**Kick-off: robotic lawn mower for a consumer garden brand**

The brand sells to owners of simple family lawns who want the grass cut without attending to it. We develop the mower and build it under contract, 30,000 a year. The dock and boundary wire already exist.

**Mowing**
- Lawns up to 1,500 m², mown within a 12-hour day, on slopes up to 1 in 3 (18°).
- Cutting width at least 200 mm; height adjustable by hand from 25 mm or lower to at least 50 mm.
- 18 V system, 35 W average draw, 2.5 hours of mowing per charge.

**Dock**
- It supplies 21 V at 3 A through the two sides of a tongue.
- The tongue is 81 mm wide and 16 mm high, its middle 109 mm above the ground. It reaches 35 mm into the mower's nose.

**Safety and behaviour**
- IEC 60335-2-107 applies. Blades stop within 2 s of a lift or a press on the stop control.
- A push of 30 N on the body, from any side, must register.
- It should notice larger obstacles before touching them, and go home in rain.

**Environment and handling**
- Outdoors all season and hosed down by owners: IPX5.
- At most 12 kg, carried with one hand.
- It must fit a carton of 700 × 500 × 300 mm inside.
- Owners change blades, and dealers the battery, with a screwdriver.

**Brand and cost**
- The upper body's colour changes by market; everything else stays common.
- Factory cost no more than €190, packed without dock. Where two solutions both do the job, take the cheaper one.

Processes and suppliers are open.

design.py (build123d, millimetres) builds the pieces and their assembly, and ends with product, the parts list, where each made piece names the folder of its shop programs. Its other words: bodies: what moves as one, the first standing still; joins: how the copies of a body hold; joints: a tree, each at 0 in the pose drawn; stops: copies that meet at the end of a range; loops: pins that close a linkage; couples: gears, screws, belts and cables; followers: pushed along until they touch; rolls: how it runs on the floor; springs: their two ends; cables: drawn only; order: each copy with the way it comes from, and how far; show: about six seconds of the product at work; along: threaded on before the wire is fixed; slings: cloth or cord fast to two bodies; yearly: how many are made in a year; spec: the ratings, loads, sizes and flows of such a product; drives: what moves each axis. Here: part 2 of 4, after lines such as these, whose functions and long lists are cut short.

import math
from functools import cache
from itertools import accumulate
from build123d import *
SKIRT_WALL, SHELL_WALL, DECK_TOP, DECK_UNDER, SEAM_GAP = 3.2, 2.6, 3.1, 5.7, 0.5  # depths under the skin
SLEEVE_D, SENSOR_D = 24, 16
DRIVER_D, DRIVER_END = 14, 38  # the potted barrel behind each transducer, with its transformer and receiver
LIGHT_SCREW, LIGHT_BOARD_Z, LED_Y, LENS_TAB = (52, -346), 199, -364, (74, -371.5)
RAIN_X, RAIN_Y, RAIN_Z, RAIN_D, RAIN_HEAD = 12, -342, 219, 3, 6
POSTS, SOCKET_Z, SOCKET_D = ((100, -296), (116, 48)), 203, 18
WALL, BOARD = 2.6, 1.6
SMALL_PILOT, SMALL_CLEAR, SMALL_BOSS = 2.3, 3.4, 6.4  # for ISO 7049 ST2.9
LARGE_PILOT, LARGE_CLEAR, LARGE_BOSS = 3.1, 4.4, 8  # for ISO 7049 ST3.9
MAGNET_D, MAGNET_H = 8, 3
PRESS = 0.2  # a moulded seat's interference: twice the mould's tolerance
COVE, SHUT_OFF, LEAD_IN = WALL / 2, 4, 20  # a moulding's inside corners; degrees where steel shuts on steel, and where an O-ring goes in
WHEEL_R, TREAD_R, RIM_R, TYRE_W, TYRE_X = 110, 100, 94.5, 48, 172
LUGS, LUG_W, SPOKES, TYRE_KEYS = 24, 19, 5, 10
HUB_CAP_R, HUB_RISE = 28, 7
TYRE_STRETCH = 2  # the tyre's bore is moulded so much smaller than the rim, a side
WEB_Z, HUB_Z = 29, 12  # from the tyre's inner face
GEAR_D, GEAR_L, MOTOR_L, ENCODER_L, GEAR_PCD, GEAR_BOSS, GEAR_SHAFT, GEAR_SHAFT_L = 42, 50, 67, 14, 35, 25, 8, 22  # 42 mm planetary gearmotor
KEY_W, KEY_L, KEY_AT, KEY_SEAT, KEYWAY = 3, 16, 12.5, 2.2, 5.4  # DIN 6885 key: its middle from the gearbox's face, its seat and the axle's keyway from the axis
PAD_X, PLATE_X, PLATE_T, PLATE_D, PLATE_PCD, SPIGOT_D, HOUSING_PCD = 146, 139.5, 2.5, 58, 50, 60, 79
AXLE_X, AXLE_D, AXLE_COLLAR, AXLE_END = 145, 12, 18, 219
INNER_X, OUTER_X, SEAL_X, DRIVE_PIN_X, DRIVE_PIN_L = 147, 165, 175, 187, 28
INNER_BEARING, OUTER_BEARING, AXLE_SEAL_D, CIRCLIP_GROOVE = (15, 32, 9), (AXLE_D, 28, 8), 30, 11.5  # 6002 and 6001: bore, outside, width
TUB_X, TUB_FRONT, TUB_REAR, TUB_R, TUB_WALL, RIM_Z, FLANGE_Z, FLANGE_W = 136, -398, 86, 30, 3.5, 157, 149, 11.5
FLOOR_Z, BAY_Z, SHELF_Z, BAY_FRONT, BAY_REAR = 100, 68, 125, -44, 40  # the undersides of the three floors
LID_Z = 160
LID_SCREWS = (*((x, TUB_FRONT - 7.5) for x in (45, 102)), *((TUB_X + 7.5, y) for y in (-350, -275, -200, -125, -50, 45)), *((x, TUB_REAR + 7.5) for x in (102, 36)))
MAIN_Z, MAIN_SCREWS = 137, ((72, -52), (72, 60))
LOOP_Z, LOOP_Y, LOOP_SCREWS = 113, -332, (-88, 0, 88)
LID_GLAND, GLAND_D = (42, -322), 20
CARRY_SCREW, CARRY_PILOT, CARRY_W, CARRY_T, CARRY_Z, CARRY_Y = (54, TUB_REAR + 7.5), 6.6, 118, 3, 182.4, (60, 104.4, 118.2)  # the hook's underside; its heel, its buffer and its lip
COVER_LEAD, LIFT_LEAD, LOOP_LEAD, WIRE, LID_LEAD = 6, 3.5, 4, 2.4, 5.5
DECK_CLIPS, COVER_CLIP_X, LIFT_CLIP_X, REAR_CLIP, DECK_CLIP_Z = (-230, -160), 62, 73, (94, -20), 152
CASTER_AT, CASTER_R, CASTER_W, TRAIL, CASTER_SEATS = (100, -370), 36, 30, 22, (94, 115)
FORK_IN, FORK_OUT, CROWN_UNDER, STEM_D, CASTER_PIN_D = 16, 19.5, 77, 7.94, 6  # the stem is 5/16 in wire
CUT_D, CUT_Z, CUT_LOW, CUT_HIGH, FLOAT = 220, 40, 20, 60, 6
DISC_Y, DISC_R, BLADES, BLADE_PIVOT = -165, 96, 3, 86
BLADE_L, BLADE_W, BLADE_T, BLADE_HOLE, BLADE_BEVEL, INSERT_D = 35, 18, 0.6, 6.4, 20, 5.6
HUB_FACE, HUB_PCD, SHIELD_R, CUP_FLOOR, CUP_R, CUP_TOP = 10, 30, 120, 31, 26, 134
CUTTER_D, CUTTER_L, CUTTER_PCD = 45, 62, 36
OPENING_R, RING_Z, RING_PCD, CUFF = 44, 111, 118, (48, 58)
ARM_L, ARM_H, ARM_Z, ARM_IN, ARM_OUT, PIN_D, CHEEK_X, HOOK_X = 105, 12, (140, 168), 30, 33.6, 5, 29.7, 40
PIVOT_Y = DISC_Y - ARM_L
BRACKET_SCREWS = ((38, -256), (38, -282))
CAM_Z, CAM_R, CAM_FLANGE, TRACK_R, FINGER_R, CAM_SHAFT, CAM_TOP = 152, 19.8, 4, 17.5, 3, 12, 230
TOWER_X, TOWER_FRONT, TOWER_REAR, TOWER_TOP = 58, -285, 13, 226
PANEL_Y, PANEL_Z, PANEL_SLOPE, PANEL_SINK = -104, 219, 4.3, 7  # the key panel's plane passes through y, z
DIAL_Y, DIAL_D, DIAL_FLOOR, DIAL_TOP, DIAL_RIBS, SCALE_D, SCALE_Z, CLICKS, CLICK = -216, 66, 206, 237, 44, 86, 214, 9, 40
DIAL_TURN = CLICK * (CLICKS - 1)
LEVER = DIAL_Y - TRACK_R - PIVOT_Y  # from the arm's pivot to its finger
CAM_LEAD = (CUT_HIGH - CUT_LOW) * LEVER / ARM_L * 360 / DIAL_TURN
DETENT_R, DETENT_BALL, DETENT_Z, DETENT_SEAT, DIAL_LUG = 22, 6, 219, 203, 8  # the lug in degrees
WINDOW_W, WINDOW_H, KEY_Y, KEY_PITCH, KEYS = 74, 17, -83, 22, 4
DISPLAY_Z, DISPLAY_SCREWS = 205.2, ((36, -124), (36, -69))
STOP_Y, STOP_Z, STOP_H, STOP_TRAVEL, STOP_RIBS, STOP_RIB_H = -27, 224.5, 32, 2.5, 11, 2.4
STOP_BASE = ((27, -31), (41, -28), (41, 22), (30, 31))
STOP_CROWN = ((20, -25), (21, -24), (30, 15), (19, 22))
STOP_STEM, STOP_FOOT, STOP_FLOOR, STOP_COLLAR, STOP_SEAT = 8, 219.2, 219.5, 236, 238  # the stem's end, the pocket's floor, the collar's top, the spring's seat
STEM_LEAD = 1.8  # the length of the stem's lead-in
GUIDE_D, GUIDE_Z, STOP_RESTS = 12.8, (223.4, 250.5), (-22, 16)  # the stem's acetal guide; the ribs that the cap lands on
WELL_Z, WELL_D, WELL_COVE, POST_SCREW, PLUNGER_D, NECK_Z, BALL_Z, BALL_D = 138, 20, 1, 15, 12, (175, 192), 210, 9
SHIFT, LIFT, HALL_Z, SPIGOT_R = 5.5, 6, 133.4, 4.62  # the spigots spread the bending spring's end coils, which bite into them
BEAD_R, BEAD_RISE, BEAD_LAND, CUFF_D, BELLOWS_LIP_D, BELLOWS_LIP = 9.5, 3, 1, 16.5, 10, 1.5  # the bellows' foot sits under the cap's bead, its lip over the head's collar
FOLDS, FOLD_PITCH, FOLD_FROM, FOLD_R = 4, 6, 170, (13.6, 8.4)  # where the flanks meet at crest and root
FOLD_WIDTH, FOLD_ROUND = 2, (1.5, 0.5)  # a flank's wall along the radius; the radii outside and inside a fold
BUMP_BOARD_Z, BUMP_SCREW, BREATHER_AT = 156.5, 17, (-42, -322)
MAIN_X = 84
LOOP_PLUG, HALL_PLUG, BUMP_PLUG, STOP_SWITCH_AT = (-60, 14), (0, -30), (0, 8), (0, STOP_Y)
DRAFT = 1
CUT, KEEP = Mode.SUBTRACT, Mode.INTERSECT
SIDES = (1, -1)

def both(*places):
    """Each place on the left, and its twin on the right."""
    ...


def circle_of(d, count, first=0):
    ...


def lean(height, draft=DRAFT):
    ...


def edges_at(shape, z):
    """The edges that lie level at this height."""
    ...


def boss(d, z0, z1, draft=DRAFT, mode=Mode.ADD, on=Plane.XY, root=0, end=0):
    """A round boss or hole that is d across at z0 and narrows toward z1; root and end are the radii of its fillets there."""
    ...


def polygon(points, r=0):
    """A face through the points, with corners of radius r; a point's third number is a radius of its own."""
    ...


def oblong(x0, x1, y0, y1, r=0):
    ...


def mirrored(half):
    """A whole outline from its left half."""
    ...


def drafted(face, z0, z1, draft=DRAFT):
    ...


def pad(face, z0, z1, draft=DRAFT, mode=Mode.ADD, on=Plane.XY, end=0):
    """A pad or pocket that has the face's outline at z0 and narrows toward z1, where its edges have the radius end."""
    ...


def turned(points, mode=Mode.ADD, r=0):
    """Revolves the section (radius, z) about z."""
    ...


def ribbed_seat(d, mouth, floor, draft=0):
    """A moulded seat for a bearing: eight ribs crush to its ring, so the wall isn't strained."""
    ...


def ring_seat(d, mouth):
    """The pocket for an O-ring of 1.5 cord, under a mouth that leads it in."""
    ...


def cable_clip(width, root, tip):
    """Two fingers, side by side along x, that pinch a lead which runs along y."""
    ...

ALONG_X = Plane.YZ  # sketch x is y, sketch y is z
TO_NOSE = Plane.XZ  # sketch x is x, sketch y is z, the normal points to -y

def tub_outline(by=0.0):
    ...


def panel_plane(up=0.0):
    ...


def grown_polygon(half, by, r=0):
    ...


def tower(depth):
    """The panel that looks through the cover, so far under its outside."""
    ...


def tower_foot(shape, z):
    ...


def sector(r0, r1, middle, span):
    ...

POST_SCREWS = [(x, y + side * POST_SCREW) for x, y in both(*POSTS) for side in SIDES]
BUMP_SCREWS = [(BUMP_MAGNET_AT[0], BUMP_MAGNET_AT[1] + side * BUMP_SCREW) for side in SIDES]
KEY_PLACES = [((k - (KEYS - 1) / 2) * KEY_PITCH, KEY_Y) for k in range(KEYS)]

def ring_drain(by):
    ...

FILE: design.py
@cache
def lid_room():
    with BuildPart() as room:
        pad(tub_outline(FLANGE_W + 1.7), LID_Z - 35, LID_Z, end=COVE)
        add(tower(WALL))
        fillet(tower_foot(room.part, LID_Z), WALL)
        with BuildPart(), Locations((0, DIAL_Y)):
            turned([(DIAL_D / 2 + 3.4, DIAL_FLOOR - 4), (DIAL_D / 2 + 3.7, SCALE_Z - WALL, COVE), (SCALE_D / 2 - 2.9, SCALE_Z - WALL, COVE), (SCALE_D / 2 - 2.4, DIAL_FLOOR - 4)])
            ring_drain(WALL)
        with Locations((0, STOP_Y)):
            boss(14, STOP_FLOOR - WALL - 1, STOP_FOOT)  # for the stem's washer
        with BuildPart(mode=CUT):
            for y in (-360, -230, -160, -60):  # deck ribs
                for side in SIDES:
                    pad(oblong(*sorted((side * (0 if y < TOWER_FRONT else TOWER_X + 0.5), side * (TUB_X - 8))), y - 0.9, y + 0.9), LID_Z + 1, LID_Z - 5)
            with Locations(*both(*POSTS)):
                boss(WELL_D + 5, LID_Z, WELL_Z - 2.2, root=COVE, end=2)
            for places, width in ((both(*((LIFT_CLIP_X, y) for y in DECK_CLIPS)), LIFT_LEAD), ([(COVER_CLIP_X, y) for y in DECK_CLIPS], COVER_LEAD), ([Pos(p) * Rot(0, 0, 90) for p in both(REAR_CLIP)], LIFT_LEAD)):
                with Locations(*places):
                    cable_clip(width, LID_Z + 1, DECK_CLIP_Z - 3)
            with Locations(*POST_SCREWS):
                boss(SMALL_BOSS + 0.6, LID_Z + 1, HALL_Z, 0.6)
            with Locations(*BUMP_SCREWS):
                boss(SMALL_BOSS, LID_Z + 1, BUMP_BOARD_Z)
            with Locations(*both(*DISPLAY_SCREWS)):
                boss(SMALL_BOSS, DISPLAY_Z + BOARD, PANEL_Z + 5, -DRAFT)
            with Locations((0, DIAL_Y - DETENT_R)):
                boss(DETENT_BALL + 4.6, DIAL_FLOOR, DETENT_SEAT - 2.2)
    return room.part


def make_lid():
    with BuildPart() as lid:
        pad(tub_outline(FLANGE_W + 3.7), LID_Z - 7, LID_Z + WALL, end=3.5)
        add(tower(0))
        fillet(tower_foot(lid.part, CAP_Z), COVE)
        pad(tub_outline(), LID_Z, HALL_Z - 2, 0)  # the bosses under the deck are left of this
        with Locations((0, DIAL_Y)):
            turned([(DIAL_D / 2 - 1, DIAL_FLOOR), (DIAL_D / 2 + 0.8, DIAL_FLOOR, COVE), (DIAL_D / 2 + 1.1, SCALE_Z), (SCALE_D / 2 - 1.5, SCALE_Z), (SCALE_D / 2 - 0.3, SCALE_Z - 1.2), (SCALE_D / 2, DIAL_FLOOR, 0.8),
                    (SCALE_D / 2 + 0.8, DIAL_FLOOR), (SCALE_D / 2 + 0.8, DIAL_FLOOR - 1), (DIAL_D / 2 - 1, DIAL_FLOOR - 1)])
            ring_drain(0)
            boss(CAM_SHAFT + 7, DIAL_FLOOR, DIAL_FLOOR + 8, root=COVE)
            pad(sector(26.3, 29.7, 90, 360 - DIAL_TURN - DIAL_LUG + 1), DIAL_FLOOR, DIAL_FLOOR + 7, 0.5)  # the dial's end stop
            with PolarLocations(SCALE_D / 2 - 5.5, CLICKS, -90):
                pad(oblong(-1.5, 1.5, -2, 2, 0.6), SCALE_Z, SCALE_Z - 0.5, 0, CUT)  # ticks, 20 to 60 mm
            with Locations((0, -DETENT_R)):
                boss(DETENT_BALL + 4.6, DIAL_FLOOR, DETENT_Z + 0.5, root=COVE)
        with Locations((0, STOP_Y)):
            boss(GUIDE_D + 5.6, STOP_FLOOR, STOP_COLLAR, root=COVE)
            with Locations(*both(*((STOP_BASE[1][0] - 2, y) for y in STOP_RESTS))):  # narrow, so that no grit stays on them
                pad(oblong(-4, 4, -0.9, 0.9), STOP_FLOOR, STOP_Z - STOP_TRAVEL, 8)
        with Locations(*BUMP_SCREWS):
            boss(SMALL_BOSS, CAP_Z, BUMP_BOARD_Z + 10.6)
        add(lid_room(), mode=CUT)
        with Locations((0, DIAL_Y)):
            boss(CAM_SHAFT + 0.6, DIAL_FLOOR - WALL, DIAL_FLOOR + 8, 0.55, CUT)
            ring_seat(CAM_SHAFT + 2.4, DIAL_FLOOR + 8)  # for the O-ring 12 x 1.5
            with Locations((0, -DETENT_R)):
                boss(DETENT_BALL + 0.5, DETENT_Z + 0.5, DETENT_SEAT, 0.5, CUT)
        with Locations((0, STOP_Y)):
            boss(GUIDE_D + 0.2, STOP_COLLAR, GUIDE_Z[0], 0.5, CUT)
            boss(STOP_STEM + 2.45, GUIDE_Z[0], GUIDE_Z[0] - 2, 0, CUT)  # for the O-ring 8 x 1.5
            boss(STOP_STEM + 0.6, GUIDE_Z[0], STOP_FOOT, 0.5, CUT)
        with Locations(*both(*POSTS)):
            boss(WELL_D + 0.4, LID_Z + WALL, WELL_Z, 0.5, CUT, end=WELL_COVE)
            ring_seat(WELL_D + 2.6, CAP_Z)  # for the O-ring 20 x 1.5
        for places, foot in ((POST_SCREWS, HALL_Z), (BUMP_SCREWS, BUMP_BOARD_Z), (both(*DISPLAY_SCREWS), DISPLAY_Z + BOARD)):
            with Locations(*places):
                boss(SMALL_PILOT, foot, foot + 8.6, 0, CUT)
        with Locations(*POST_SCREWS):
            boss(SMALL_PILOT + 0.1, LID_Z + WALL, HALL_Z + 10.6, 0.55, CUT)
        with Locations(*both(CARRY_SCREW)):
            boss(CARRY_PILOT, LID_Z, LID_Z + WALL, 0, CUT)
        with Locations(*both(*LID_SCREWS)):
            boss(LARGE_CLEAR, LID_Z, LID_Z + WALL, 0, CUT)
        with Locations(LID_GLAND):
            boss(GLAND_D + 0.3, LID_Z, LID_Z + WALL, 0, CUT)
        with Locations(BREATHER_AT):
            boss(5, LID_Z, LID_Z + WALL, 0, CUT)
        pad(oblong(-WINDOW_W / 2, WINDOW_W / 2, PANEL_Y - WINDOW_H / 2, PANEL_Y + WINDOW_H / 2, 2), PANEL_Z + 2, PANEL_Z - 5, 1, CUT)
        pad(oblong(-WINDOW_W / 2 - 3.2, WINDOW_W / 2 + 3.2, -WINDOW_H / 2 - 3.2, WINDOW_H / 2 + 3.2, 4), 0, -1.05, 5, CUT, panel_plane())
        with Locations(*KEY_PLACES):
            boss(14, PANEL_Z + 4, PANEL_Z - 3, mode=CUT)  # wide enough for the overlay to give
    return lid.part


OVERLAY, OVERLAY_T = (-45, 45, -55, 35, 8), 0.2
PANE, PANE_T = (-WINDOW_W / 2 - 2.9, WINDOW_W / 2 + 2.9, -WINDOW_H / 2 - 2.9, WINDOW_H / 2 + 2.9, 4), 1


def make_key_overlay():
    with BuildPart() as overlay:
        with BuildSketch():
            add(oblong(*OVERLAY))
            RectangleRounded(WINDOW_W, WINDOW_H, 3, mode=CUT)
        extrude(amount=OVERLAY_T)
    return overlay.part


def make_display_window():
    with BuildPart() as window:
        pad(oblong(*PANE), 0, PANE_T, 0)
    return window.part


CAM_END, CAM_FLAT, CAM_SEAT, DIAL_HUB_Z = 11.8, 4.4, (CAM_TOP - 8.5, CAM_TOP - 4.5), DIAL_FLOOR + 8.3
DIAL_CAP_D, DIAL_CAP_T, POINTER = DIAL_D - 14.4, 0.4, ((0, -23), (4, -15), (-4, -15))


def make_dial():
    r, under, notch = DIAL_D / 2, DIAL_TOP - 2.4, DETENT_Z + DETENT_BALL / 2
    with BuildPart() as dial:
        boss(DIAL_D - 1.2, DIAL_FLOOR + 1.5, DIAL_TOP, 1.5)
        fillet(dial.edges().group_by(Axis.Z)[-1], 1.2)
        with PolarLocations(r - 1.3, DIAL_RIBS):
            boss(3, DIAL_FLOOR + 1.5, DIAL_TOP - 1.2, 1.2)
        boss(DIAL_CAP_D + 0.4, DIAL_TOP, DIAL_TOP - DIAL_CAP_T, 0, CUT)
        pad(polygon(POINTER, 0.6), DIAL_TOP, DIAL_TOP - 0.8, 0, CUT)
        boss(DIAL_D - 5.4, DIAL_FLOOR + 1.5, under, 1.5, CUT)
        boss(CAM_SHAFT + 4.6, under, DIAL_HUB_Z, 0.6)
        with BuildPart(mode=CUT):
            turned([(0, DIAL_HUB_Z), (CAM_SHAFT / 2 + 0.4, DIAL_HUB_Z), (CAM_END / 2 + 0.15, CAM_SEAT[0]), (CAM_END / 2 + 0.1, CAM_SEAT[1]), (0, CAM_SEAT[1])])
            boss(CAM_END - 0.6, CAM_SEAT[1], CAM_TOP)
            pad(oblong(-7, 7, CAM_FLAT + 0.1, 8), CAM_TOP, CAM_SEAT[1], mode=CUT)  # the flat drives
        boss(8.4, DIAL_TOP, CAM_TOP + WALL, mode=CUT)
        boss(LARGE_CLEAR, CAM_TOP, CAM_TOP + WALL, 0, CUT)
        turned([(DETENT_R - 1.2, under), (DETENT_R - 1, notch - 1), (DETENT_R + 1, notch - 1), (DETENT_R + 1.2, under)])
        fillet(edges_at(dial.part, under), 1.1)
        with PolarLocations(0, CLICKS, -90):
            add(Solid.make_cylinder(DETENT_BALL / 2, 6, Plane((DETENT_R - 3, 0, DETENT_Z), z_dir=(1, 0, 0))), mode=CUT)  # a notch for each click
        pad(sector(27.6, 31.2, -90, DIAL_LUG), under, DIAL_FLOOR + 3, 0.5)  # meets the end stop
    return dial.part


def make_dial_cap():
    """A self-adhesive disc over the dial's screw."""
    with BuildPart() as cap:
        with BuildSketch():
            Circle(DIAL_CAP_D / 2)
            add(polygon(POINTER, 0.6), mode=CUT)
        extrude(amount=DIAL_CAP_T)
    return cap.part


def make_stop_button():
    section = lambda half, by, z, r: grown_polygon(half, by, r).moved(Pos(0, 0, z))
    under, stem = STOP_Z + STOP_H - 2.4, STOP_STEM / 2
    with BuildPart() as button:
        loft([section(STOP_BASE, 0, STOP_Z, 3), section(STOP_BASE, -0.15, STOP_Z + 5, 3)], ruled=True)
        loft([section(STOP_BASE, -0.15, STOP_Z + 5, 3), section(STOP_CROWN, 0, STOP_Z + STOP_H, 0.8)], ruled=True)
        with GridLocations(3.7, 0, STOP_RIBS, 1):
            add(Solid.make_loft([oblong(-w, w, y - STOP_RIB_H, y + 1.5).moved(Pos(0, 0, z)).outer_wire() for w, y, z in ((1.2, STOP_BASE[0][1], STOP_Z), (1.1, STOP_BASE[0][1] + 0.15, STOP_Z + 5), (0.8, STOP_CROWN[0][1] + 0.3, STOP_Z + STOP_H - 1))], ruled=True))
        inner = [((STOP_BASE[0][0] - 1, STOP_BASE[0][1] + 2.4), (STOP_BASE[1][0] - 2.6, STOP_BASE[1][1] + 2.4), (STOP_BASE[2][0] - 2.6, STOP_BASE[2][1] - 1.2), (STOP_BASE[3][0] - 1, STOP_BASE[3][1] - 2.4)),
                 ((18.5, -23), (20, -22), (28, 14), (18.5, 20.2))]
        with BuildPart(mode=CUT):
            loft([section(inner[0], 0.15, STOP_Z, 0), section(inner[0], 0, STOP_Z + 4.5, 0), section(inner[1], 0, under, 0)], ruled=True)
        turned([(0, STOP_FOOT), (stem - lean(STEM_LEAD, LEAD_IN), STOP_FOOT), (stem, STOP_FOOT + STEM_LEAD, 2), (stem + lean(under - STOP_FOOT - STEM_LEAD, 0.5), under), (0, under)])  # its tapered end opens the O-ring; stem and ring run in silicone grease
        fillet(edges_at(button.part, under), 1.1)
        boss(LARGE_PILOT + 0.2, STOP_FOOT, STOP_Z + STOP_H - 4, 0.55, CUT)
    return button.part


def make_stop_guide():
    """It reaches up inside the cap, so that a push on the cap's corner can't cock the stem; it also keeps the O-ring and seats the spring."""
    foot, top = GUIDE_Z
    with BuildPart() as guide:
        boss(GUIDE_D + 0.29, STOP_COLLAR, foot, 0.5)
        chamfer(guide.edges().group_by(Axis.Z)[0], 0.4)
        boss(GUIDE_D + 4.4, STOP_COLLAR, STOP_SEAT)
        boss(GUIDE_D - 0.3, STOP_SEAT, top, 0.5)
        boss(STOP_STEM + 0.3, foot, top, -0.5, CUT)
    return guide.part


# ---------------------------------------------------------------- cover posts
def make_post_plunger():
    r = PLUNGER_D / 2
    with BuildPart() as plunger:
        turned([(0, WELL_Z), (WELL_D / 2 - 0.4, WELL_Z, WELL_COVE), (WELL_D / 2 - 0.4, WELL_Z + 3), (r + 0.15, WELL_Z + 3), (r - 0.2, NECK_Z[0]), (SPIGOT_R, NECK_Z[0]), (SPIGOT_R, NECK_Z[0] + 3), (4, NECK_Z[0] + 4), (0, NECK_Z[0] + 4)])
        boss(MAGNET_D - PRESS, WELL_Z, WELL_Z + MAGNET_H + 0.2, 0, CUT)
        boss(6.6, WELL_Z, NECK_Z[0] - 2, 0.6, CUT)
        boss(4.4, NECK_Z[0] - 2, NECK_Z[0] + 1.6, mode=CUT)
    return plunger.part


CAP_Z = LID_Z + WALL
BEAD_Z = CAP_Z + WALL + BEAD_RISE


def make_post_cap():
    with BuildPart() as cap:
        with BuildSketch(Plane.XY.offset(CAP_Z)):
            Circle(WELL_D / 2 + 2)
            SlotCenterToCenter(2 * POST_SCREW, 9, rotation=90)
        extrude(amount=WALL)
        boss(17.2, CAP_Z + WALL, BEAD_Z, 0.6)
        turned([(0, BEAD_Z), (BEAD_R, BEAD_Z), (BEAD_R, BEAD_Z + BEAD_LAND), (8.1, CAP_Z + 8.5), (0, CAP_Z + 8.5)])  # holds the bellows
        turned([(8.4, CAP_Z), (8.6, WELL_Z + 3 + LIFT), (9.75, WELL_Z + 3 + LIFT), (10.1, CAP_Z)])  # stops the plunger
        boss(PLUNGER_D + 0.5, CAP_Z, CAP_Z + 8.5, 0.5, CUT)
        with Locations((0, POST_SCREW), (0, -POST_SCREW)):
            boss(SMALL_CLEAR, CAP_Z, CAP_Z + WALL, 0, CUT)
    return cap.part


def make_post_head():
    z = NECK_Z[1]
    with BuildPart() as head:
        turned([(0, z - 3.8), (4, z - 3.7), (SPIGOT_R, z - 3), (SPIGOT_R, z), (8.5, z + 0.1), (8.5, z + 2.5), (3.6, z + 2.7), (2.1, BALL_Z - 3), (0, BALL_Z - 3)])
        with Locations((0, 0, BALL_Z)):
            Sphere(BALL_D / 2, rotation=(90, 0, 0))
        for side in SIDES:  # cored, except the collar that the bellows seals on
            with Locations((0, 0, BALL_Z)):
                boss(3, 0, side * 10, -0.6, CUT, TO_NOSE)
            for low, high in ((z - 2.2, z - 0.2), (z + 2.9, z + 10)):
                pad(oblong(-1, 1, low, high, 0.9), 0, side * 10, -0.6, CUT, TO_NOSE)
    return head.part


def make_post_socket():
    """Its barbs grip the cover's tube, and its throat the post's ball."""
    r = SOCKET_D / 2
    barbs = [p for k in range(4) for p in ((r + 0.15, SOCKET_Z + 1 + 3 * k), (r + 0.45, SOCKET_Z + 1.4 + 3 * k))]
    with BuildPart() as socket:
        turned([(6.2, SOCKET_Z - 2), (11, SOCKET_Z - 2), (11, SOCKET_Z), (r + 0.15, SOCKET_Z), *barbs, (r - 0.4, SOCKET_Z + 14), (1.5, SOCKET_Z + 14), (1.5, BALL_Z), (4.1, BALL_Z - 1.8), (4.1, BALL_Z - 3.2)])
        with Locations((0, 0, BALL_Z)):
            Sphere(BALL_D / 2, mode=CUT)
    return socket.part


LIP_Z, FOOT_R, CUFF_R = NECK_Z[1] + 2.6, BEAD_R + 1.1, (CUFF_D + FOLD_WIDTH) / 2
BELLOWS_MIDDLE = [(FOOT_R, CAP_Z + WALL), (FOOT_R, BEAD_Z), *((FOLD_R[k % 2], FOLD_FROM + k * FOLD_PITCH / 2) for k in range(2 * FOLDS - 1)), (CUFF_R, NECK_Z[1] - 1), (CUFF_R, LIP_Z + BELLOWS_LIP)]


def make_post_bellows():
    rounding = lambda r, side: FOLD_ROUND[::side][FOLD_R.index(r)] if r in FOLD_R else 0
    with BuildPart() as bellows:
        turned([(r + side * FOLD_WIDTH / 2, z, rounding(r, side)) for side in SIDES for r, z in BELLOWS_MIDDLE[::side]])
        for bore, r, low, high in ((CUFF_D, FOOT_R, CAP_Z + WALL, BEAD_Z), (BELLOWS_LIP_D, CUFF_R, LIP_Z, LIP_Z + BELLOWS_LIP)):  # foot and lip
            turned([(bore / 2, low), (r, low), (r, high), (bore / 2, high)])
    return bellows.part


def make_sensor_sleeve():
    with BuildPart() as sleeve:
        turned([(SENSOR_D / 2 - 0.25, 1.6), (SLEEVE_D / 2 + 1.2, 1.6), (SLEEVE_D / 2 + 2.4, 0.8), (SLEEVE_D / 2 + 2.4, 0), (SLEEVE_D / 2 + 0.15, 0), (SLEEVE_D / 2 + 0.15, -SHELL_WALL), (SLEEVE_D / 2 + 0.7, -SHELL_WALL - 0.6),
                (SLEEVE_D / 2 - 1, -11.5), (DRIVER_D / 2, -11.5), (DRIVER_D / 2, -10), (SENSOR_D / 2 - 0.25, -10)])  # with a barb behind the shell
    return sleeve.part


# ---------------------------------------------------------------- wheels and drives; z runs outward along the axle
def make_tyre():
    lug = polygon([(TREAD_R - 1, -3.6), (WHEEL_R - 0.01, -1.1), (WHEEL_R - 0.01, 1.1), (TREAD_R - 1, 3.6)])
    stud = polygon([(TREAD_R - 1, -2.4), (WHEEL_R - 3, -0.8), (WHEEL_R - 3, 0.8), (TREAD_R - 1, 2.4)])
    with BuildPart() as tyre:
        turned([(RIM_R + 0.5 - TYRE_STRETCH, 0), (TREAD_R, 0), (TREAD_R + 0.8, TYRE_W / 2), (TREAD_R, TYRE_W), (RIM_R - 0.1, TYRE_W), (RIM_R - TYRE_STRETCH, TYRE_W - 2)])
        with PolarLocations(0, LUGS):
            pad(lug, TYRE_W - LUG_W, TYRE_W, 0)
            pad(stud, TYRE_W / 2 - 7, TYRE_W / 2 + 1.5, 0)
        with PolarLocations(0, LUGS, 180 / LUGS):
            pad(lug, 0, LUG_W, 0)
            pad(stud, TYRE_W / 2 - 1.5, TYRE_W / 2 + 7, 0)
        with PolarLocations(RIM_R, TYRE_KEYS):
            pad(oblong(-4, 2.5, -1.6, 1.6), 0, TYRE_W - 5, 0.6, CUT)
    return tyre.part


CATCH_Z, CATCH_R = 41, RIM_R - 4.1


def catch_window():
    """The core's finger under a catch; it leans where it shuts on the cavity."""
    more = lean(CATCH_Z - WEB_Z + 2, SHUT_OFF)
    return Solid.make_loft([oblong(CATCH_R - 2 - e, RIM_R - 2.6 + e / 7, -6.5 - e, 6.5 + e).moved(Pos(0, 0, z)).outer_wire() for e, z in ((more, WEB_Z - 2), (0, CATCH_Z))], ruled=True)


def make_wheel():
    pin_z = DRIVE_PIN_X - TYRE_X
    half = [(0.85, HUB_Z + 4), (1.08, WEB_Z, 0.8), (2, WEB_Z), (2, WEB_Z + 1)]
    rib = half + [(-y, *rest) for y, *rest in half[::-1]]
    with BuildPart() as wheel:
        turned([(RIM_R - 1.8, -2), (RIM_R + 3, -2), (RIM_R + 3, 0), (RIM_R + 0.5, 0), (RIM_R, TYRE_W), (RIM_R - 2.6, TYRE_W), (RIM_R - 2.9, WEB_Z + 3, COVE), (0, WEB_Z + 3), (0, WEB_Z), (RIM_R - 2.2, WEB_Z, COVE)])
        with PolarLocations(RIM_R, TYRE_KEYS):
            pad(oblong(-1, 2.4, -1.55, 1.55), 0, TYRE_W - 5.5, 0.6)
        with PolarLocations(0, 2 * SPOKES, 90 / SPOKES):
            pad(polygon(rib), 8, RIM_R - 1.5, 0, on=ALONG_X)
        boss(AXLE_D + 7.5, WEB_Z + 1, HUB_Z)
        pad(oblong(-DRIVE_PIN_L / 2 - 4, DRIVE_PIN_L / 2 + 4, -4.6, 4.6, 3), WEB_Z + 1, HUB_Z, 0.6)
        pad(oblong(-DRIVE_PIN_L / 2 - 1, DRIVE_PIN_L / 2 + 1, -2.08, 2.08), HUB_Z, pin_z + 2, 0.5, CUT)  # the cross pin drives here
        with Locations(*both((DRIVE_PIN_L / 2 - 2.6, 0))):
            boss(3.4, WEB_Z + 3, pin_z + 4.6, mode=CUT)  # cored
        boss(AXLE_D + 0.4, HUB_Z, WEB_Z + 3, 0.5, CUT)
        with PolarLocations(0, SPOKES):
            add(Solid.extrude(Plane.XZ.offset(-6) * polygon([(CATCH_R, CATCH_Z), (RIM_R - 2, CATCH_Z), (RIM_R - 2, CATCH_Z + 5), (CATCH_R + 0.05, CATCH_Z + 1)]), (0, -12, 0)))  # catch for the cover
            add(catch_window(), mode=CUT)
    return wheel.part


def star(hub, root, tip, reach):
    """Five tapering spokes: half widths at the root and the tip."""
    points = []
    for k in range(SPOKES):
        points += [tuple(Vector(x, y).rotate(Axis.Z, 360 * k / SPOKES))[:2] for x, y in ((hub, -root), (reach, -tip), (reach, tip), (hub, root))]
    return polygon(points)


def spoke_form(outline, top, z0, z1):
    return Solid.make_loft([outline.outer_wire().moved(Pos(0, 0, z0)), top.outer_wire().moved(Pos(0, 0, z1))], ruled=True)


def make_wheel_cover():
    dish, face, r, crown = WEB_Z + 8.5, TYRE_W, CATCH_R - 0.2, TYRE_W + HUB_RISE
    cone = lambda under: turned([(0, 0), (84, 0), (84, face - 1.5 - under), (HUB_CAP_R - 4, crown - 0.8 - under), (0, crown - 0.8 - under)], KEEP)
    with BuildPart() as cover:
        turned([(0, dish), (77, dish), (82, face - 1.5), (84, face), (r - 1.5, face), (r - 0.1, face - 1.2), (r, CATCH_Z - 0.1), (r + 0.75, CATCH_Z - 0.5), (r + 0.75, CATCH_Z - 1.5), (r, CATCH_Z - 4.5), (r - 0.1, WEB_Z + 3), (0, WEB_Z + 3)])
        add(spoke_form(star(40, 18, 12, 81), star(37, 15.5, 9.5, 82), dish - 0.5, dish + 4.5))
        with BuildPart():
            add(spoke_form(star(25, 12, 5.5, 83), star(23, 7, 1, 83), dish + 4, crown))
            cone(0)
        turned([(0, dish + 4), (HUB_CAP_R + 3, dish + 4), (HUB_CAP_R, crown - 1.2), (HUB_CAP_R - 1.5, crown), (0, crown)])
        with BuildPart(mode=CUT):
            add(spoke_form(star(25, 10, 3.2, 83), star(23, 4.8, 0.5, 83), dish + 2, crown - 2))
            cone(2.3)
            turned([(0, dish - 2.2), (78.5, dish - 2.2), (84.5, face - 2.4), (r - 2.3, face - 2.4), (r - 2, WEB_Z + 3), (0, WEB_Z + 3)])
            add(spoke_form(star(38, 16.5, 10.2, 83.5), star(35.5, 14.2, 7.8, 83.5), dish - 2.5, dish + 2.3))
            turned([(0, dish), (HUB_CAP_R + 1.5, dish), (HUB_CAP_R - 2.2, crown - 2.3), (0, crown - 2.3)])
    return cover.part


INNER_END, OUTER_END = INNER_X + INNER_BEARING[2], OUTER_X + OUTER_BEARING[2]


def make_bearing_housing():
    """Two bearings lie against the shoulders in its middle, and take the wheel's weight, tilt and thrust off the gearbox."""
    inner, web, r, seal = PLATE_X + PLATE_T, PAD_X + 0.5, SPIGOT_D / 2 - 0.1, (AXLE_SEAL_D - PRESS) / 2
    with BuildPart() as housing:
        with BuildSketch(Plane.XY.offset(PAD_X)):
            Circle(SPIGOT_D / 2 + 4.5)
            with Locations(Rot(0, 0, 45), Rot(0, 0, -45)):
                SlotCenterToCenter(HOUSING_PCD, 11)
        extrude(amount=3)
        turned([(0, inner), (r - 0.5, inner), (r, inner + 0.6), (r, PAD_X + 3), (r - 1, web + 3), (20.4, web + 3), (19.2, web + 4.5), (19, INNER_END + 1), (18, INNER_END + 3), (17.6, SEAL_X + 7.5), (0, SEAL_X + 7.5)])
        with PolarLocations(0, 8):
            add(Solid.make_loft([oblong(10, x, -w, w).moved(Pos(0, 0, z)).outer_wire() for x, w, z in ((33, 1.2, PAD_X + 2), (18, 0.8, SEAL_X - 1))], ruled=True))
        with BuildPart(mode=CUT):
            turned([(0, inner), (r - 2.7, inner), (r - 2.8, web), (14, web), (13.9, OUTER_X - 2.4), (12, OUTER_X - 2.4), (12, SEAL_X), (seal - 0.06, SEAL_X), (seal + 0.03, SEAL_X + 7), (seal + 0.5, SEAL_X + 7.5), (0, SEAL_X + 7.5)])
            add([ribbed_seat(INNER_BEARING[1], web, INNER_END, 0.6), ribbed_seat(OUTER_BEARING[1], SEAL_X, OUTER_X, 0.6)])
            with PolarLocations(PLATE_PCD / 2, 4):
                boss(SMALL_BOSS, inner, web + 1, -DRAFT, CUT)
        with PolarLocations(PLATE_PCD / 2, 4):
            boss(SMALL_BOSS + 0.2, web + 2, inner + 12)
            boss(SMALL_PILOT + 0.1, inner, inner + 9.5, 0.5, CUT)
        with PolarLocations(HOUSING_PCD / 2, 4, 45):
            boss(LARGE_CLEAR, PAD_X, PAD_X + 3, 0, CUT)
    return housing.part

PLATE_HOLES = ((GEAR_BOSS + 0.2, [(0, 0)]), (4.3, circle_of(GEAR_PCD, 4, 45)), (3.2, circle_of(PLATE_PCD, 4)))


def make_motor_plate():
    with BuildPart() as plate:
        with BuildSketch():
            Circle(PLATE_D / 2)
            for d, places in PLATE_HOLES:
                with Locations(*places):
                    Circle(d / 2, mode=CUT)
        extrude(amount=PLATE_T)
    return plate.part


AXLE_SHOULDER, AXLE_BORE, GROOVE_W = TYRE_X + WEB_Z + 3, 17.5, 1.1
INNER_JOURNAL, OUTER_JOURNAL, SEAL_TRACK = INNER_BEARING[0] + 0.01, AXLE_D + 0.01, AXLE_D - 0.05  # ground; each bearing slides freely up to its own seat
AXLE_RELIEF = INNER_BEARING[0] - 0.4
KEYWAY_END, CHIP_HOLE = AXLE_X + AXLE_BORE - 1, 3.8  # the blind keyway runs out into a hole that lets the chips go


def make_axle():
    c, track, bore = AXLE_COLLAR / 2, SEAL_TRACK / 2, GEAR_SHAFT / 2
    steps = [(r / 2, z) for r, span in ((INNER_JOURNAL, (INNER_X, INNER_END)), (AXLE_RELIEF, (INNER_END + 0.8, OUTER_X)), (OUTER_JOURNAL, (OUTER_X, OUTER_END)), (CIRCLIP_GROOVE, (OUTER_END, OUTER_END + GROOVE_W))) for z in span]
    with BuildPart() as axle:
        turned([(bore + 0.5, AXLE_X), (c - 0.3, AXLE_X), (c, AXLE_X + 0.3), (c, INNER_X), *steps, (track, OUTER_END + GROOVE_W), (track, AXLE_SHOULDER - 2), (track - 0.9, AXLE_SHOULDER), (4, AXLE_SHOULDER), (4, AXLE_END - 0.8),
                (3.2, AXLE_END), (1, AXLE_END), (0, AXLE_END - 1.7), (0, AXLE_X + AXLE_BORE + 3.4), (bore - 0.1, AXLE_X + AXLE_BORE + 1), (bore - 0.1, AXLE_X + AXLE_BORE), (bore + 0.01, AXLE_X + AXLE_BORE), (bore + 0.01, AXLE_X + 0.5)])
        pad(oblong(0, KEYWAY, -KEY_W / 2 - 0.01, KEY_W / 2 + 0.01), AXLE_X, KEYWAY_END, 0, CUT)
        with Locations((0, 0, KEYWAY_END)):
            boss(CHIP_HOLE, 0, c, 0, CUT, ALONG_X)
        with Locations((0, 0, DRIVE_PIN_X)):
            boss(4, -track, track, 0, CUT, ALONG_X)
            for side in SIDES:  # countersunk, so that the seal's lip passes unhurt
                boss(5, side * track, side * (track - 1), 45, CUT, ALONG_X)
    return axle.part


# ---------------------------------------------------------------- casters; the stem stands on the origin
STEM_SEAT = 7.9  # drilled; the stem's knurl bites into it


def fork_gap():
    return drafted(oblong(-FORK_IN - 0.5, FORK_IN + 0.5, -30, 50, 1), CASTER_R - 10, CROWN_UNDER, 0.6)


def fork_outline():
    """The legs' side view, drawn out across the fork."""
    side_view = polygon([(-12, CROWN_UNDER + 12), (-13, CROWN_UNDER - 1), (TRAIL - 9, CASTER_R - 9), (TRAIL + 9.5, CASTER_R - 9), (TRAIL + 9.5 - lean(15, SHUT_OFF), CASTER_R + 6), (12, CROWN_UNDER + 12)], 4)
    return drafted(side_view, -30, 30, 0).moved(ALONG_X.location)


def make_caster_fork():
    with BuildPart() as fork:
        pad(oblong(-FORK_OUT - 0.1, FORK_OUT + 0.1, -20, 40), CASTER_R - 10, CROWN_UNDER + 3, 0.6)
        fillet(fork.edges().group_by(Axis.Z)[-1].filter_by(Axis.Y), 3)
        add(fork_outline(), mode=KEEP)
        add(fork_gap(), mode=CUT)
        turned([(0, CROWN_UNDER + 1), (7.5, CROWN_UNDER + 1), (7.2, CASTER_SEATS[0] - 2), (6, CASTER_SEATS[0] - 2), (6, CASTER_SEATS[0]), (0, CASTER_SEATS[0])])
        with Locations(Rot(0, 0, 0), Rot(0, 0, 180)):
            add(Solid.make_loft([oblong(5, x, -w, w).moved(Pos(0, 0, z)).outer_wire() for x, w, z in ((15.5, 1.2, CROWN_UNDER + 2), (7.8, 0.9, CASTER_SEATS[0] - 3))], ruled=True))
        boss(STEM_SEAT, CROWN_UNDER, CASTER_SEATS[0], 0, CUT)
        with Locations((0, TRAIL, CASTER_R)):
            boss(CASTER_PIN_D + 0.1, -25, 25, 0, CUT, ALONG_X)
    return fork.part


def make_caster_wheel():
    w, r, bore = CASTER_W / 2, CASTER_R, CASTER_PIN_D / 2 + 0.15
    with BuildPart() as wheel:
        with BuildSketch(Plane.XZ):
            with BuildLine():
                ThreePointArc((r - 1.6, -w + 1), (r, 0), (r - 1.6, w - 1))
                Polyline((r - 1.6, w - 1), (r - 3.7, w - 1), (r - 3.9, 1.3), (bore + 2.9, 1.3), (bore + 2.6, w + 0.8), (bore + 0.15, w + 0.8), (bore, 0),
                         (bore + 0.15, -w - 0.8), (bore + 2.6, -w - 0.8), (bore + 2.9, -1.3), (r - 3.9, -1.3), (r - 3.7, 1 - w), (r - 1.6, 1 - w))
            make_face()
        revolve(axis=Axis.Z)
    return wheel.part


def headed_pin(d, head, length, grooves):
    """A pin along z from under its head; grooves are (from, width, diameter)."""
    notches = [p for z, w, g in grooves for p in ((d / 2, z), (g / 2, z), (g / 2, z + w), (d / 2, z + w))]
    with BuildPart() as pin:
        turned([(0, -2), (head / 2 - 0.4, -2), (head / 2, -1.6), (head / 2, 0), (d / 2, 0), *notches, (d / 2, length - 0.6), (d / 2 - 0.5, length), (0, length)])
    return pin.part


STEM_PIN = (STEM_D, 13, CASTER_SEATS[1] + 10.5 - CROWN_UNDER, [(CASTER_SEATS[1] + 7 - CROWN_UNDER, 0.95, 7)])
CASTER_PIN = (CASTER_PIN_D, 10, 2 * FORK_OUT + 3.6, [(2 * FORK_OUT + 0.5, 0.75, 5)])
FLOAT_CLIPS = (2 * ARM_OUT + 0.3, ARM_OUT + HOOK_X + 4.3)  # one keeps the arm, the other the spring's hook
FLOAT_PIN = (PIN_D, 9, FLOAT_CLIPS[1] + 2.6, [*((z, 0.75, 4) for z in FLOAT_CLIPS), (ARM_OUT + HOOK_X - 0.7, 1.4, 4)])
RAIN_PIN = (RAIN_D, RAIN_HEAD - 0.4, 13, [])


def make_rain_electrode():
    return headed_pin(*RAIN_PIN)


def make_caster_stem():
    return headed_pin(*STEM_PIN)


def make_caster_pin():
    return headed_pin(*CASTER_PIN)


def make_float_pin():
    return headed_pin(*FLOAT_PIN)


# ---------------------------------------------------------------- cutter; the origin lies on the spindle, level with the blades
BLADE_TIP = math.sqrt((CUT_D / 2) ** 2 - (BLADE_W / 2 - 1) ** 2) - BLADE_PIVOT


def make_blade():
    with BuildPart() as blade:
        with BuildSketch():
            add(oblong(BLADE_TIP - BLADE_L, BLADE_TIP, -BLADE_W / 2, BLADE_W / 2, 1))
            Circle(BLADE_HOLE / 2, mode=CUT)
        extrude(amount=BLADE_T)
        for side in SIDES:  # both long edges cut
            edge = side * BLADE_W / 2
            pad(polygon([(edge, 0.05), (edge, 1.05), (edge - side / math.tan(math.radians(BLADE_BEVEL)), 1.05)]), -40, 40, 0, CUT, ALONG_X)
    return blade.part


SHOULDER_HEAD, SHOULDER_END = [(0, -2.6), (3.9, -2.6), (4.5, -2), (4.5, -0.1), (3, -0.1), (3, 1), (1.77, 1)], 6.8


def make_blade_screw():
    with BuildPart() as screw:
        turned([*SHOULDER_HEAD[:-1], (1.55, 1), (1.55, 1.8), (2, 1.8), (2, SHOULDER_END), (0, SHOULDER_END)])  # M4 with a shoulder
        pad(oblong(-5, 5, -0.6, 0.6), -2.6, -1.4, 0, CUT)
    return screw.part


def make_disc():
    with BuildPart() as disc:
        turned([(7.1, HUB_FACE - 3), (25, HUB_FACE - 3), (58, 1), (DISC_R, 1), (DISC_R - 0.2, 6), (DISC_R - 2.6, 6), (DISC_R - 2.8, 4), (58.3, 4), (25.3, HUB_FACE), (7.1, HUB_FACE)])
        with PolarLocations(BLADE_PIVOT, BLADES):
            boss(2 * INSERT_D + 0.4, 3, 10.4)
            boss(INSERT_D, 1, 8.2, 0, CUT)  # for an M4 heat-set insert
        with PolarLocations(0, 2 * BLADES):
            pad(oblong(34, BLADE_PIVOT - 4, -1, 1), 3.5, 8.5)
        turned([(20, 0), (58, 0), (58, 1), (25, HUB_FACE - 3), (20, HUB_FACE - 3)], CUT)
        with PolarLocations(HUB_PCD / 2, 3, 60):
            boss(4.4, HUB_FACE - 3, HUB_FACE, 0, CUT)
    return disc.part


HUB_BOSS, HUB_TOP, HUB_FOOT, SHAFT_END, CUTTER_FACE = HUB_FACE + 8, 23, 4, 7, CUP_FLOOR + 3
CUTTER_SHAFT, SHAFT_TIP, SHAFT_FLATS, HUB_BORE = 8, 7, 5.8, 12  # the shaft's tip has two flats; the hub is reamed down to HUB_BORE


def shaft_tip(play):
    return Face(Wire.make_circle(SHAFT_TIP / 2 + play)).intersect(oblong(-SHAFT_FLATS / 2 - play, SHAFT_FLATS / 2 + play, -5, 5)).faces()[0]


def make_disc_hub():
    r = CUTTER_SHAFT / 2
    with BuildPart() as hub:
        boss(HUB_PCD + 11, HUB_FACE, HUB_FACE + 3, 2)
        boss(14, HUB_FACE, HUB_FOOT, 2)  # pilot for the disc
        boss(15, HUB_FACE + 3, HUB_TOP, 1.5)
        with PolarLocations(HUB_PCD / 2, 3, 60):
            boss(9, HUB_FACE + 3, HUB_BOSS, 2)
            boss(4, HUB_FACE, HUB_BOSS, 0, CUT)  # M4
        turned([(0, HUB_BORE - 2.9), (r - 0.1, HUB_BORE - 0.55), (r - 0.1, HUB_BORE), (r + 0.01, HUB_BORE), (r + 0.01, HUB_TOP - 0.4), (r + 0.4, HUB_TOP), (0, HUB_TOP)], CUT)
        pad(shaft_tip(0.13), HUB_BORE, SHAFT_END, 1, CUT)  # the flats drive
        boss(4.8, SHAFT_END, HUB_FOOT, 3, CUT)
    return hub.part


def make_blade_shield():
    top, r, cove = CUP_FLOOR, SHIELD_R, 2
    inside = [(r - 2.4, -3), (r - 5.2, top - 17.4, cove), (r - 13, top - 12.3, cove), (44.8, top - WALL), (14.3, top - WALL)]
    with BuildPart() as shield:
        turned([(14.3, top), (45, top), (r - 12, top - 10, cove + WALL), (r - 3, top - 16, cove + WALL), (r, 0), (r, -3), *inside])
        with PolarLocations(0, 8, 22.5):
            add(Solid.make_loft([oblong(CUP_R + 1 + e, x, -1 + e, 1 - e).moved(Pos(0, 0, z)).outer_wire() for x, e, z in ((r - 14, 0, top - 10), (54, 0.25, top + 2))], ruled=True))  # ribs
        turned([(14.3, -3), *inside], CUT)
        with PolarLocations(CUTTER_PCD / 2, 3, 60):
            boss(3.4, top - WALL, top, 0, CUT)
        with PolarLocations(CUTTER_PCD / 2, 3):
            pad(oblong(-6, 3.4, -3.4, 3.4, 2), top - WALL, top, 0, CUT)  # over the motor's screws, which clock it
    return shield.part


CUP_NOTCH = (-8, 8, 18, 32)


def make_motor_cup():
    pins = [z - CUT_Z for z in ARM_Z]
    with BuildPart() as cup:
        boss(2 * CUP_R, CUP_FLOOR, CUP_TOP, -0.7)
        boss(28, CUP_FLOOR, CUP_FLOOR - 7.3)
        with Locations(Rot(0, 0, 0), Rot(0, 0, 180)):
            pad(oblong(CUP_R - 2, CHEEK_X, -6, 6), CUP_TOP, pins[0] - 5.5, 0.5)  # the arms run on these
        boss(2 * CUP_R - 5.4, CUTTER_FACE, CUP_TOP, -0.7, CUT)
        boss(22 - PRESS, CUP_FLOOR - 7.3, CUP_FLOOR, 0, CUT)  # for an 8 x 22 x 7 seal
        boss(16.1, CUP_FLOOR, CUTTER_FACE, 0, CUT)
        with PolarLocations(CUTTER_PCD / 2, 6):
            boss(3.4, CUP_FLOOR, CUTTER_FACE, 0, CUT)
            boss(5.4, CUTTER_FACE, CUTTER_FACE - 0.8, 0, CUT)  # for an O-ring 3 x 1
        pad(oblong(*CUP_NOTCH), CUP_TOP, CUTTER_FACE + CUTTER_L + 6, 3, CUT)  # the lead leaves here
        with Locations(*((0, 0, z) for z in pins)):
            boss(PIN_D + 0.15, -ARM_IN, ARM_IN, 0, CUT, ALONG_X)
    return cup.part


ARM_BAR, ARM_HOOK, HOOK_TIP, HOOK_ROOT = LEVER - 8, -FINGER_R - CAM_FLANGE - FLOAT * LEVER / ARM_L - 1.2, LEVER + 2, 7.5


HOOK_SIDES = (-8.2, -3.8)


def make_float_arm():
    """An H with its pivot on the x axis. The upper arm's ball rests on the cam's flange; the hook under the flange ends the float."""
    bar, hook = ARM_BAR, ARM_HOOK
    with BuildPart() as arm:
        pad(oblong(*HOOK_SIDES, bar - 7, HOOK_TIP), 0, hook - HOOK_ROOT)
        pad(polygon([(bar + 1 - lean(hook, SHUT_OFF), 0), (bar + 1, hook), (HOOK_TIP + 1, hook), (HOOK_TIP + 1, 0)]), -10, 0, 0, CUT, ALONG_X)
        pad(polygon([(bar + 1, hook - HOOK_ROOT), (HOOK_TIP, hook - 2.5), (HOOK_TIP, hook - HOOK_ROOT)]), -10, 0, 0, CUT, ALONG_X)
        for x in (ARM_IN, -ARM_OUT):
            with BuildSketch(ALONG_X.offset(x)):
                with Locations((ARM_L / 2, 0)):
                    SlotCenterToCenter(ARM_L, ARM_H)
                with Locations((0, 0), (ARM_L, 0)):
                    Circle(PIN_D / 2 + 0.1, mode=CUT)
            extrude(amount=ARM_OUT - ARM_IN)
        for side in SIDES:
            for y in (bar - 1.9, bar - 12):
                pad(oblong(-ARM_IN - 1, ARM_IN + 1, y - 1.9, y + 1.9), 0, side * ARM_H / 2)
        pad(oblong(-ARM_IN - 1, ARM_IN + 1, bar - 12, bar - 1.9), -1.3, 1.3, 0)
        for z in (ARM_H / 2, -1.3):  # the finger
            pad(oblong(-2.2, 2.2, bar - 12, LEVER), 0, z)
        with Locations((0, LEVER)):
            Sphere(FINGER_R, rotation=(90, 0, 0))
    return arm.part


def make_arm_bracket():
    foot, top = RING_Z + 3, ARM_Z[1] + 6.5
    with BuildPart() as bracket:
        pad(oblong(-44, 44, PIVOT_Y - 18, PIVOT_Y + 20, 5), RING_Z, foot, 0)
        sections = []
        for e, back, z in ((0, 10, foot), (0.55, 6.5, top)):  # two cheeks and the wall between them
            half = [(CHEEK_X - e, e - 8), (CHEEK_X - e, back), (CHEEK_X - 3.8 + e, back), (CHEEK_X - 3.8 + e, -4.5 - e, 2)]
            sections.append(polygon(half + [(-x, *rest) for x, *rest in half[::-1]]).moved(Pos(0, PIVOT_Y, z)))
        loft(sections, ruled=True)
        fillet([e for e in edges_at(bracket.part, foot) if abs(e.center().X) < CHEEK_X + 1 and abs(e.center().Y - PIVOT_Y) < 11], COVE)
        with Locations(*both(*BRACKET_SCREWS)):
            boss(SMALL_CLEAR, RING_Z, foot, 0, CUT)
        with Locations(*((0, PIVOT_Y, z) for z in ARM_Z)):
            boss(PIN_D + 0.15, -ARM_IN, ARM_IN, 0, CUT, ALONG_X)
    return bracket.part


BOOT_FLANGE, BOOT_WALL, ROLL_Z = FLOOR_Z + TUB_WALL, 1, 114
ROLL_MIDDLE, ROLL_R = (OPENING_R + CUP_R + 1.1) / 2, (OPENING_R - CUP_R - 1.1) / 2


def make_cutter_boot():
    """A rolling boot between the tub's floor and the motor cup."""
    cup, foot, top, flange = CUP_R + 0.1, CUT_Z + CUFF[0], CUT_Z + CUFF[1], BOOT_FLANGE + 2
    upper, lower = ([(ROLL_MIDDLE - r, ROLL_Z), (ROLL_MIDDLE, ROLL_Z + r), (ROLL_MIDDLE + r, ROLL_Z)] for r in (ROLL_R, ROLL_R - BOOT_WALL))
    with BuildPart() as boot:
        with BuildSketch(Plane.XZ):
            with BuildLine():
                Polyline(upper[0], (cup + 0.1, top), (cup, foot), (cup + 1.6, foot), (cup + 1.7, top), lower[0])
                ThreePointArc(*lower)
                Polyline(lower[2], (OPENING_R - 0.7, BOOT_FLANGE), (53.6, BOOT_FLANGE), (53.6, flange), (OPENING_R + 0.3, flange), upper[2])
                ThreePointArc(*upper)
            make_face()
        revolve(axis=Axis.Z)
    return boot.part


def make_boot_ring():
    with BuildPart() as ring_:
        with BuildSketch(Plane.XY.offset(RING_Z)):
            Circle(60)
            with PolarLocations(RING_PCD / 2, 4, 45):
                Circle(6)
                Circle(SMALL_CLEAR / 2, mode=CUT)
            Circle(OPENING_R + 1, mode=CUT)
        extrude(amount=WALL)
        with PolarLocations(RING_PCD / 2, 4, 45):
            boss(SMALL_CLEAR, RING_Z, RING_Z + WALL, 0, CUT)
        turned([(45, RING_Z), (45.2, BOOT_FLANGE + 2.4), (45.9, BOOT_FLANGE + 1.6), (46.9, BOOT_FLANGE + 1.6), (47.6, BOOT_FLANGE + 2.4), (47.8, RING_Z)])  # squeezes the boot's flange
        with Locations((0, DIAL_Y - DISC_Y - 2)):
            boss(14, RING_Z + WALL, CAM_Z, 1.5)
            boss(9, RING_Z, CAM_Z - WALL, 1.5, CUT)
        with Locations((0, DIAL_Y - DISC_Y)):
            boss(6.7, CAM_Z, CAM_Z + 9, 0.6)  # the cam's pivot
            boss(2.6, CAM_Z + 9, CAM_Z, mode=CUT)
    return ring_.part


def helical(section, z):
    """One turn of the cam's helix with this section, in two halves; in front it stands at z."""
    turn = Solid.sweep(Plane.XZ * section, Wire(Edge.make_helix(CAM_LEAD, CAM_LEAD / 2, TRACK_R)), is_frenet=True)
    return [turn.moved(Pos(0, 0, z + CAM_LEAD * first / 360) * Rot(0, 0, first - 90)) for first in (-180, 0)]


CAM_LEVEL = ARM_Z[1] - FINGER_R * math.hypot(1, CAM_LEAD / (2 * math.pi * TRACK_R)) - 0.03
CAM_STEP = CAM_LEVEL - CAM_LEAD / 2


def cam_step(reach):
    """The wedge that gives the step between the flange's two ends its draft."""
    high = CAM_LEAD + 1
    return drafted(polygon([(0, CAM_STEP), (lean(high, SHUT_OFF), CAM_STEP + high), (-0.2, CAM_STEP + high)]), -10, -reach, 0).moved(TO_NOSE.location)


def make_height_cam():
    """A worm of one turn: its flange lifts the arm as the dial turns clockwise."""
    with BuildPart() as cam:
        turned([(0, CAM_Z), (13.6, CAM_Z), (14, CAM_LEVEL + 10), (11.6, CAM_LEVEL + 10), (11.2, CAM_Z + 2.4), (0, CAM_Z + 2.4)])
        add(helical(oblong(12.5, CAM_R, -CAM_FLANGE, 2), CAM_LEVEL))
        add(helical(oblong(10, CAM_R + 2, 0, 22), CAM_LEVEL), mode=CUT)
        add(cam_step(CAM_R + 1), mode=CUT)
        turned([(0, CAM_Z), (CAM_SHAFT / 2 + 0.75, CAM_Z), (CAM_END / 2, CAM_SEAT[1] - 0.4), (CAM_END / 2 - 0.4, CAM_SEAT[1]), (CAM_END / 2 - 0.5, CAM_TOP), (0, CAM_TOP)])
        pad(oblong(-7, 7, CAM_FLAT, 8), CAM_TOP, CAM_SEAT[1], mode=CUT)
        with PolarLocations(0, 4, 45):  # these ribs bear under the lid when the hook pulls the cam up
            add(Solid.make_loft([oblong(4, x, -w, w).moved(Pos(0, 0, z)).outer_wire() for x, w, z in ((9.5, 1.2, CAM_Z + 2), (8.5, 0.65, DIAL_FLOOR - WALL - 0.3))], ruled=True))
        boss(7.1, CAM_Z, CAM_TOP - 14, 0.55, CUT)
        boss(LARGE_PILOT + 0.1, CAM_TOP, CAM_TOP - 11.5, 0.55, CUT)
    return cam.part


# ---------------------------------------------------------------- boards (bare)
MAIN_OUTLINE = mirrored([(MAIN_X, -60), (MAIN_X, 66)])
LOOP_OUTLINE = mirrored([(98, -14), (98, 14)])
DISPLAY_OUTLINE = mirrored([(44, -130), (44, -14)])
LIGHT_OUTLINE = mirrored([(70, -364), (70, -334)])
HALL_OUTLINE = mirrored([(9, HALL_PLUG[1]), (9, 20)])
BUMP_OUTLINE = mirrored([(8, -22), (8, 22)])
LOOP_HOLES, HALL_HOLES, BUMP_HOLES = [(x, 0) for x in LOOP_SCREWS], [(0, POST_SCREW), (0, -POST_SCREW)], [(0, BUMP_SCREW), (0, -BUMP_SCREW)]


def bare_board(outline, holes):
    with BuildPart() as board:
        with BuildSketch():
            add(polygon(outline, 2))
            with Locations(*holes):
                Circle(1.6, mode=CUT)
        extrude(amount=BOARD)
    return board.part


def make_main_board():
    return bare_board(MAIN_OUTLINE, both(*MAIN_SCREWS))


def make_boundary_board():
    return bare_board(LOOP_OUTLINE, LOOP_HOLES)


def make_display_board():
    return bare_board(DISPLAY_OUTLINE, both(*DISPLAY_SCREWS))


def make_light_board():
    return bare_board(LIGHT_OUTLINE, both(LIGHT_SCREW))


def make_hall_board():
    return bare_board(HALL_OUTLINE, HALL_HOLES)


def make_bump_board():
    return bare_board(BUMP_OUTLINE, BUMP_HOLES)


# ---------------------------------------------------------------- springs: wire, outer diameter, active coils, free and fitted length
RELIEF_FROM, RELIEF_TO = Vector(HOOK_X, PIVOT_Y, ARM_Z[1]), Vector(HOOK_X, DISC_Y, ARM_Z[0])
SPRINGS = {
    "stop": (1.2, 15.5, 4, 24, STOP_Z + STOP_H - 2.4 - STOP_SEAT),
    "detent": (0.7, 5.6, 8, 17.5, DETENT_Z - DETENT_SEAT - 2),
    "return": (1, 15.6, 5, 25, CAP_Z - WELL_Z - 3),
    "bending": (2, 13, 5, NECK_Z[1] - NECK_Z[0], NECK_Z[1] - NECK_Z[0]),
    "relief": (1, 8, 72, 88, round((RELIEF_TO - RELIEF_FROM).length - PIN_D, 1)),
}


def coil(name):
    wire, outer, _, _, fitted = SPRINGS[name]
    with BuildPart() as spring:
        with BuildSketch():
            Circle(outer / 2)
            Circle(outer / 2 - wire, mode=CUT)
        extrude(amount=fitted)
    return spring.part


def make_stop_spring():
    return coil("stop")


def make_detent_spring():
    return coil("detent")


def make_return_spring():
    return coil("return")


def make_bending_spring():
    return coil("bending")


def make_relief_spring():
    return coil("relief")


# ---------------------------------------------------------------- bought parts
def make_screw(d, length, head, high, point=0.0):
    """A pan head with a cross recess: ISO 7045, or ISO 7049 with a point."""
    tip = [(0.3, -length), (d / 2, point - length)] if point else [(d / 2 - 0.4, -length), (d / 2, 0.4 - length)]
    with BuildPart() as screw:
        turned([(0, -length), *tip, (d / 2, 0), (head / 2, 0), (head / 2, 0.55 * high), (0.32 * head, high), (0, high)])
        with Locations(Rot(0, 0, 0), Rot(0, 0, 90)):
            pad(oblong(-0.26 * head, 0.26 * head, -0.06 * head, 0.06 * head), high, 0.4 * high, 0, CUT)
    return screw.part


def make_cap_screw(length):
    """ISO 4762 M4."""
    with BuildPart() as screw:
        turned([(0, -length), (1.55, -length), (2, 0.5 - length), (2, 0), (3.5, 0), (3.5, 3.6), (3.15, 4), (0, 4)])
        with BuildSketch(Plane.XY.offset(4)):
            RegularPolygon(1.5, 6, major_radius=False)
        extrude(amount=-2.2, mode=CUT)
    return screw.part


def make_ring(bore, outside, high):
    with BuildPart() as ring_:
        with BuildSketch():
            Circle(outside / 2)
            if bore:
                Circle(bore / 2, mode=CUT)
        extrude(amount=high)
    return ring_.part


def make_o_ring(bore, cord):
    with BuildPart() as o_ring:
        Torus((bore + cord) / 2, cord / 2)
    return o_ring.part


def make_e_clip(groove, outside, thickness=0.7):
    with BuildPart() as clip:
        with BuildSketch():
            Circle(outside / 2)
            Circle(groove / 2, mode=CUT)
            add(polygon([(0, -0.42 * groove), (outside, -0.55 * groove), (outside, 0.55 * groove), (0, 0.42 * groove)]), mode=CUT)
        extrude(amount=thickness)
    return clip.part


def make_lock_nut():
    with BuildPart() as nut:
        with BuildSketch():
            RegularPolygon(6.5, 6, major_radius=False)
        extrude(amount=6.8)
        boss(12.2, 6.8, 9.2, 20)
        boss(8, 0, 9.2, 0, CUT)
    return nut.part


def make_shaft_key():
    with BuildPart() as key:
        with BuildSketch():
            SlotOverall(KEY_L, KEY_W)
        extrude(amount=KEY_W)
        chamfer(key.faces().sort_by(Axis.Z)[0].edges() + key.faces().sort_by(Axis.Z)[-1].edges(), 0.2)
    return key.part


def make_circlip():
    """DIN 471 12 x 1, in its groove."""
    r = CIRCLIP_GROOVE / 2
    with BuildPart() as clip:
        with BuildSketch():
            with Locations((0, 0.36)):
                Circle(r + 1.44)
            add(oblong(-5, 5, -r - 3.3, -0.6 * r))
            Circle(r + 3.3, mode=KEEP)
            Circle(r, mode=CUT)
            add(oblong(-1.65, 1.65, -2 * r, 0), mode=CUT)
            with Locations(*both((3.35, -6.55))):
                Circle(0.85, mode=CUT)  # for the pliers
        extrude(amount=1)
    return clip.part


def make_nut():
    """ISO 4032 M4."""
    with BuildPart() as nut:
        with BuildSketch():
            RegularPolygon(3.5, 6, major_radius=False)
            Circle(2, mode=CUT)
        extrude(amount=3.2)
    return nut.part


INSERT_LEAD = 1  # its countersunk mouth takes the run-out of the blade screw's thread


def make_insert():
    with BuildPart() as insert:
        turned([(2, -6), (INSERT_D / 2, -6), (INSERT_D / 2, 0), (2.2, 0), (2, -INSERT_LEAD)])
    return insert.part


def make_ball():
    with BuildPart() as ball:
        Sphere(DETENT_BALL / 2)
    return ball.part


def make_shaft_seal(d, outside):
    r, rim = d / 2, outside / 2
    with BuildPart() as seal:
        turned([(r + 1.5, 0), (rim - 0.4, 0), (rim, 0.7), (rim, 7), (rim - 1.3, 7), (rim - 1.3, 2), (r + 2.1, 2), (r + 2.4, 6.4), (r + 1.6, 6.6), (r, 5), (r + 1.4, 2)])
    return seal.part


GLAND_THREAD, GLAND_H, GLAND_NUT = 12, 19, 6
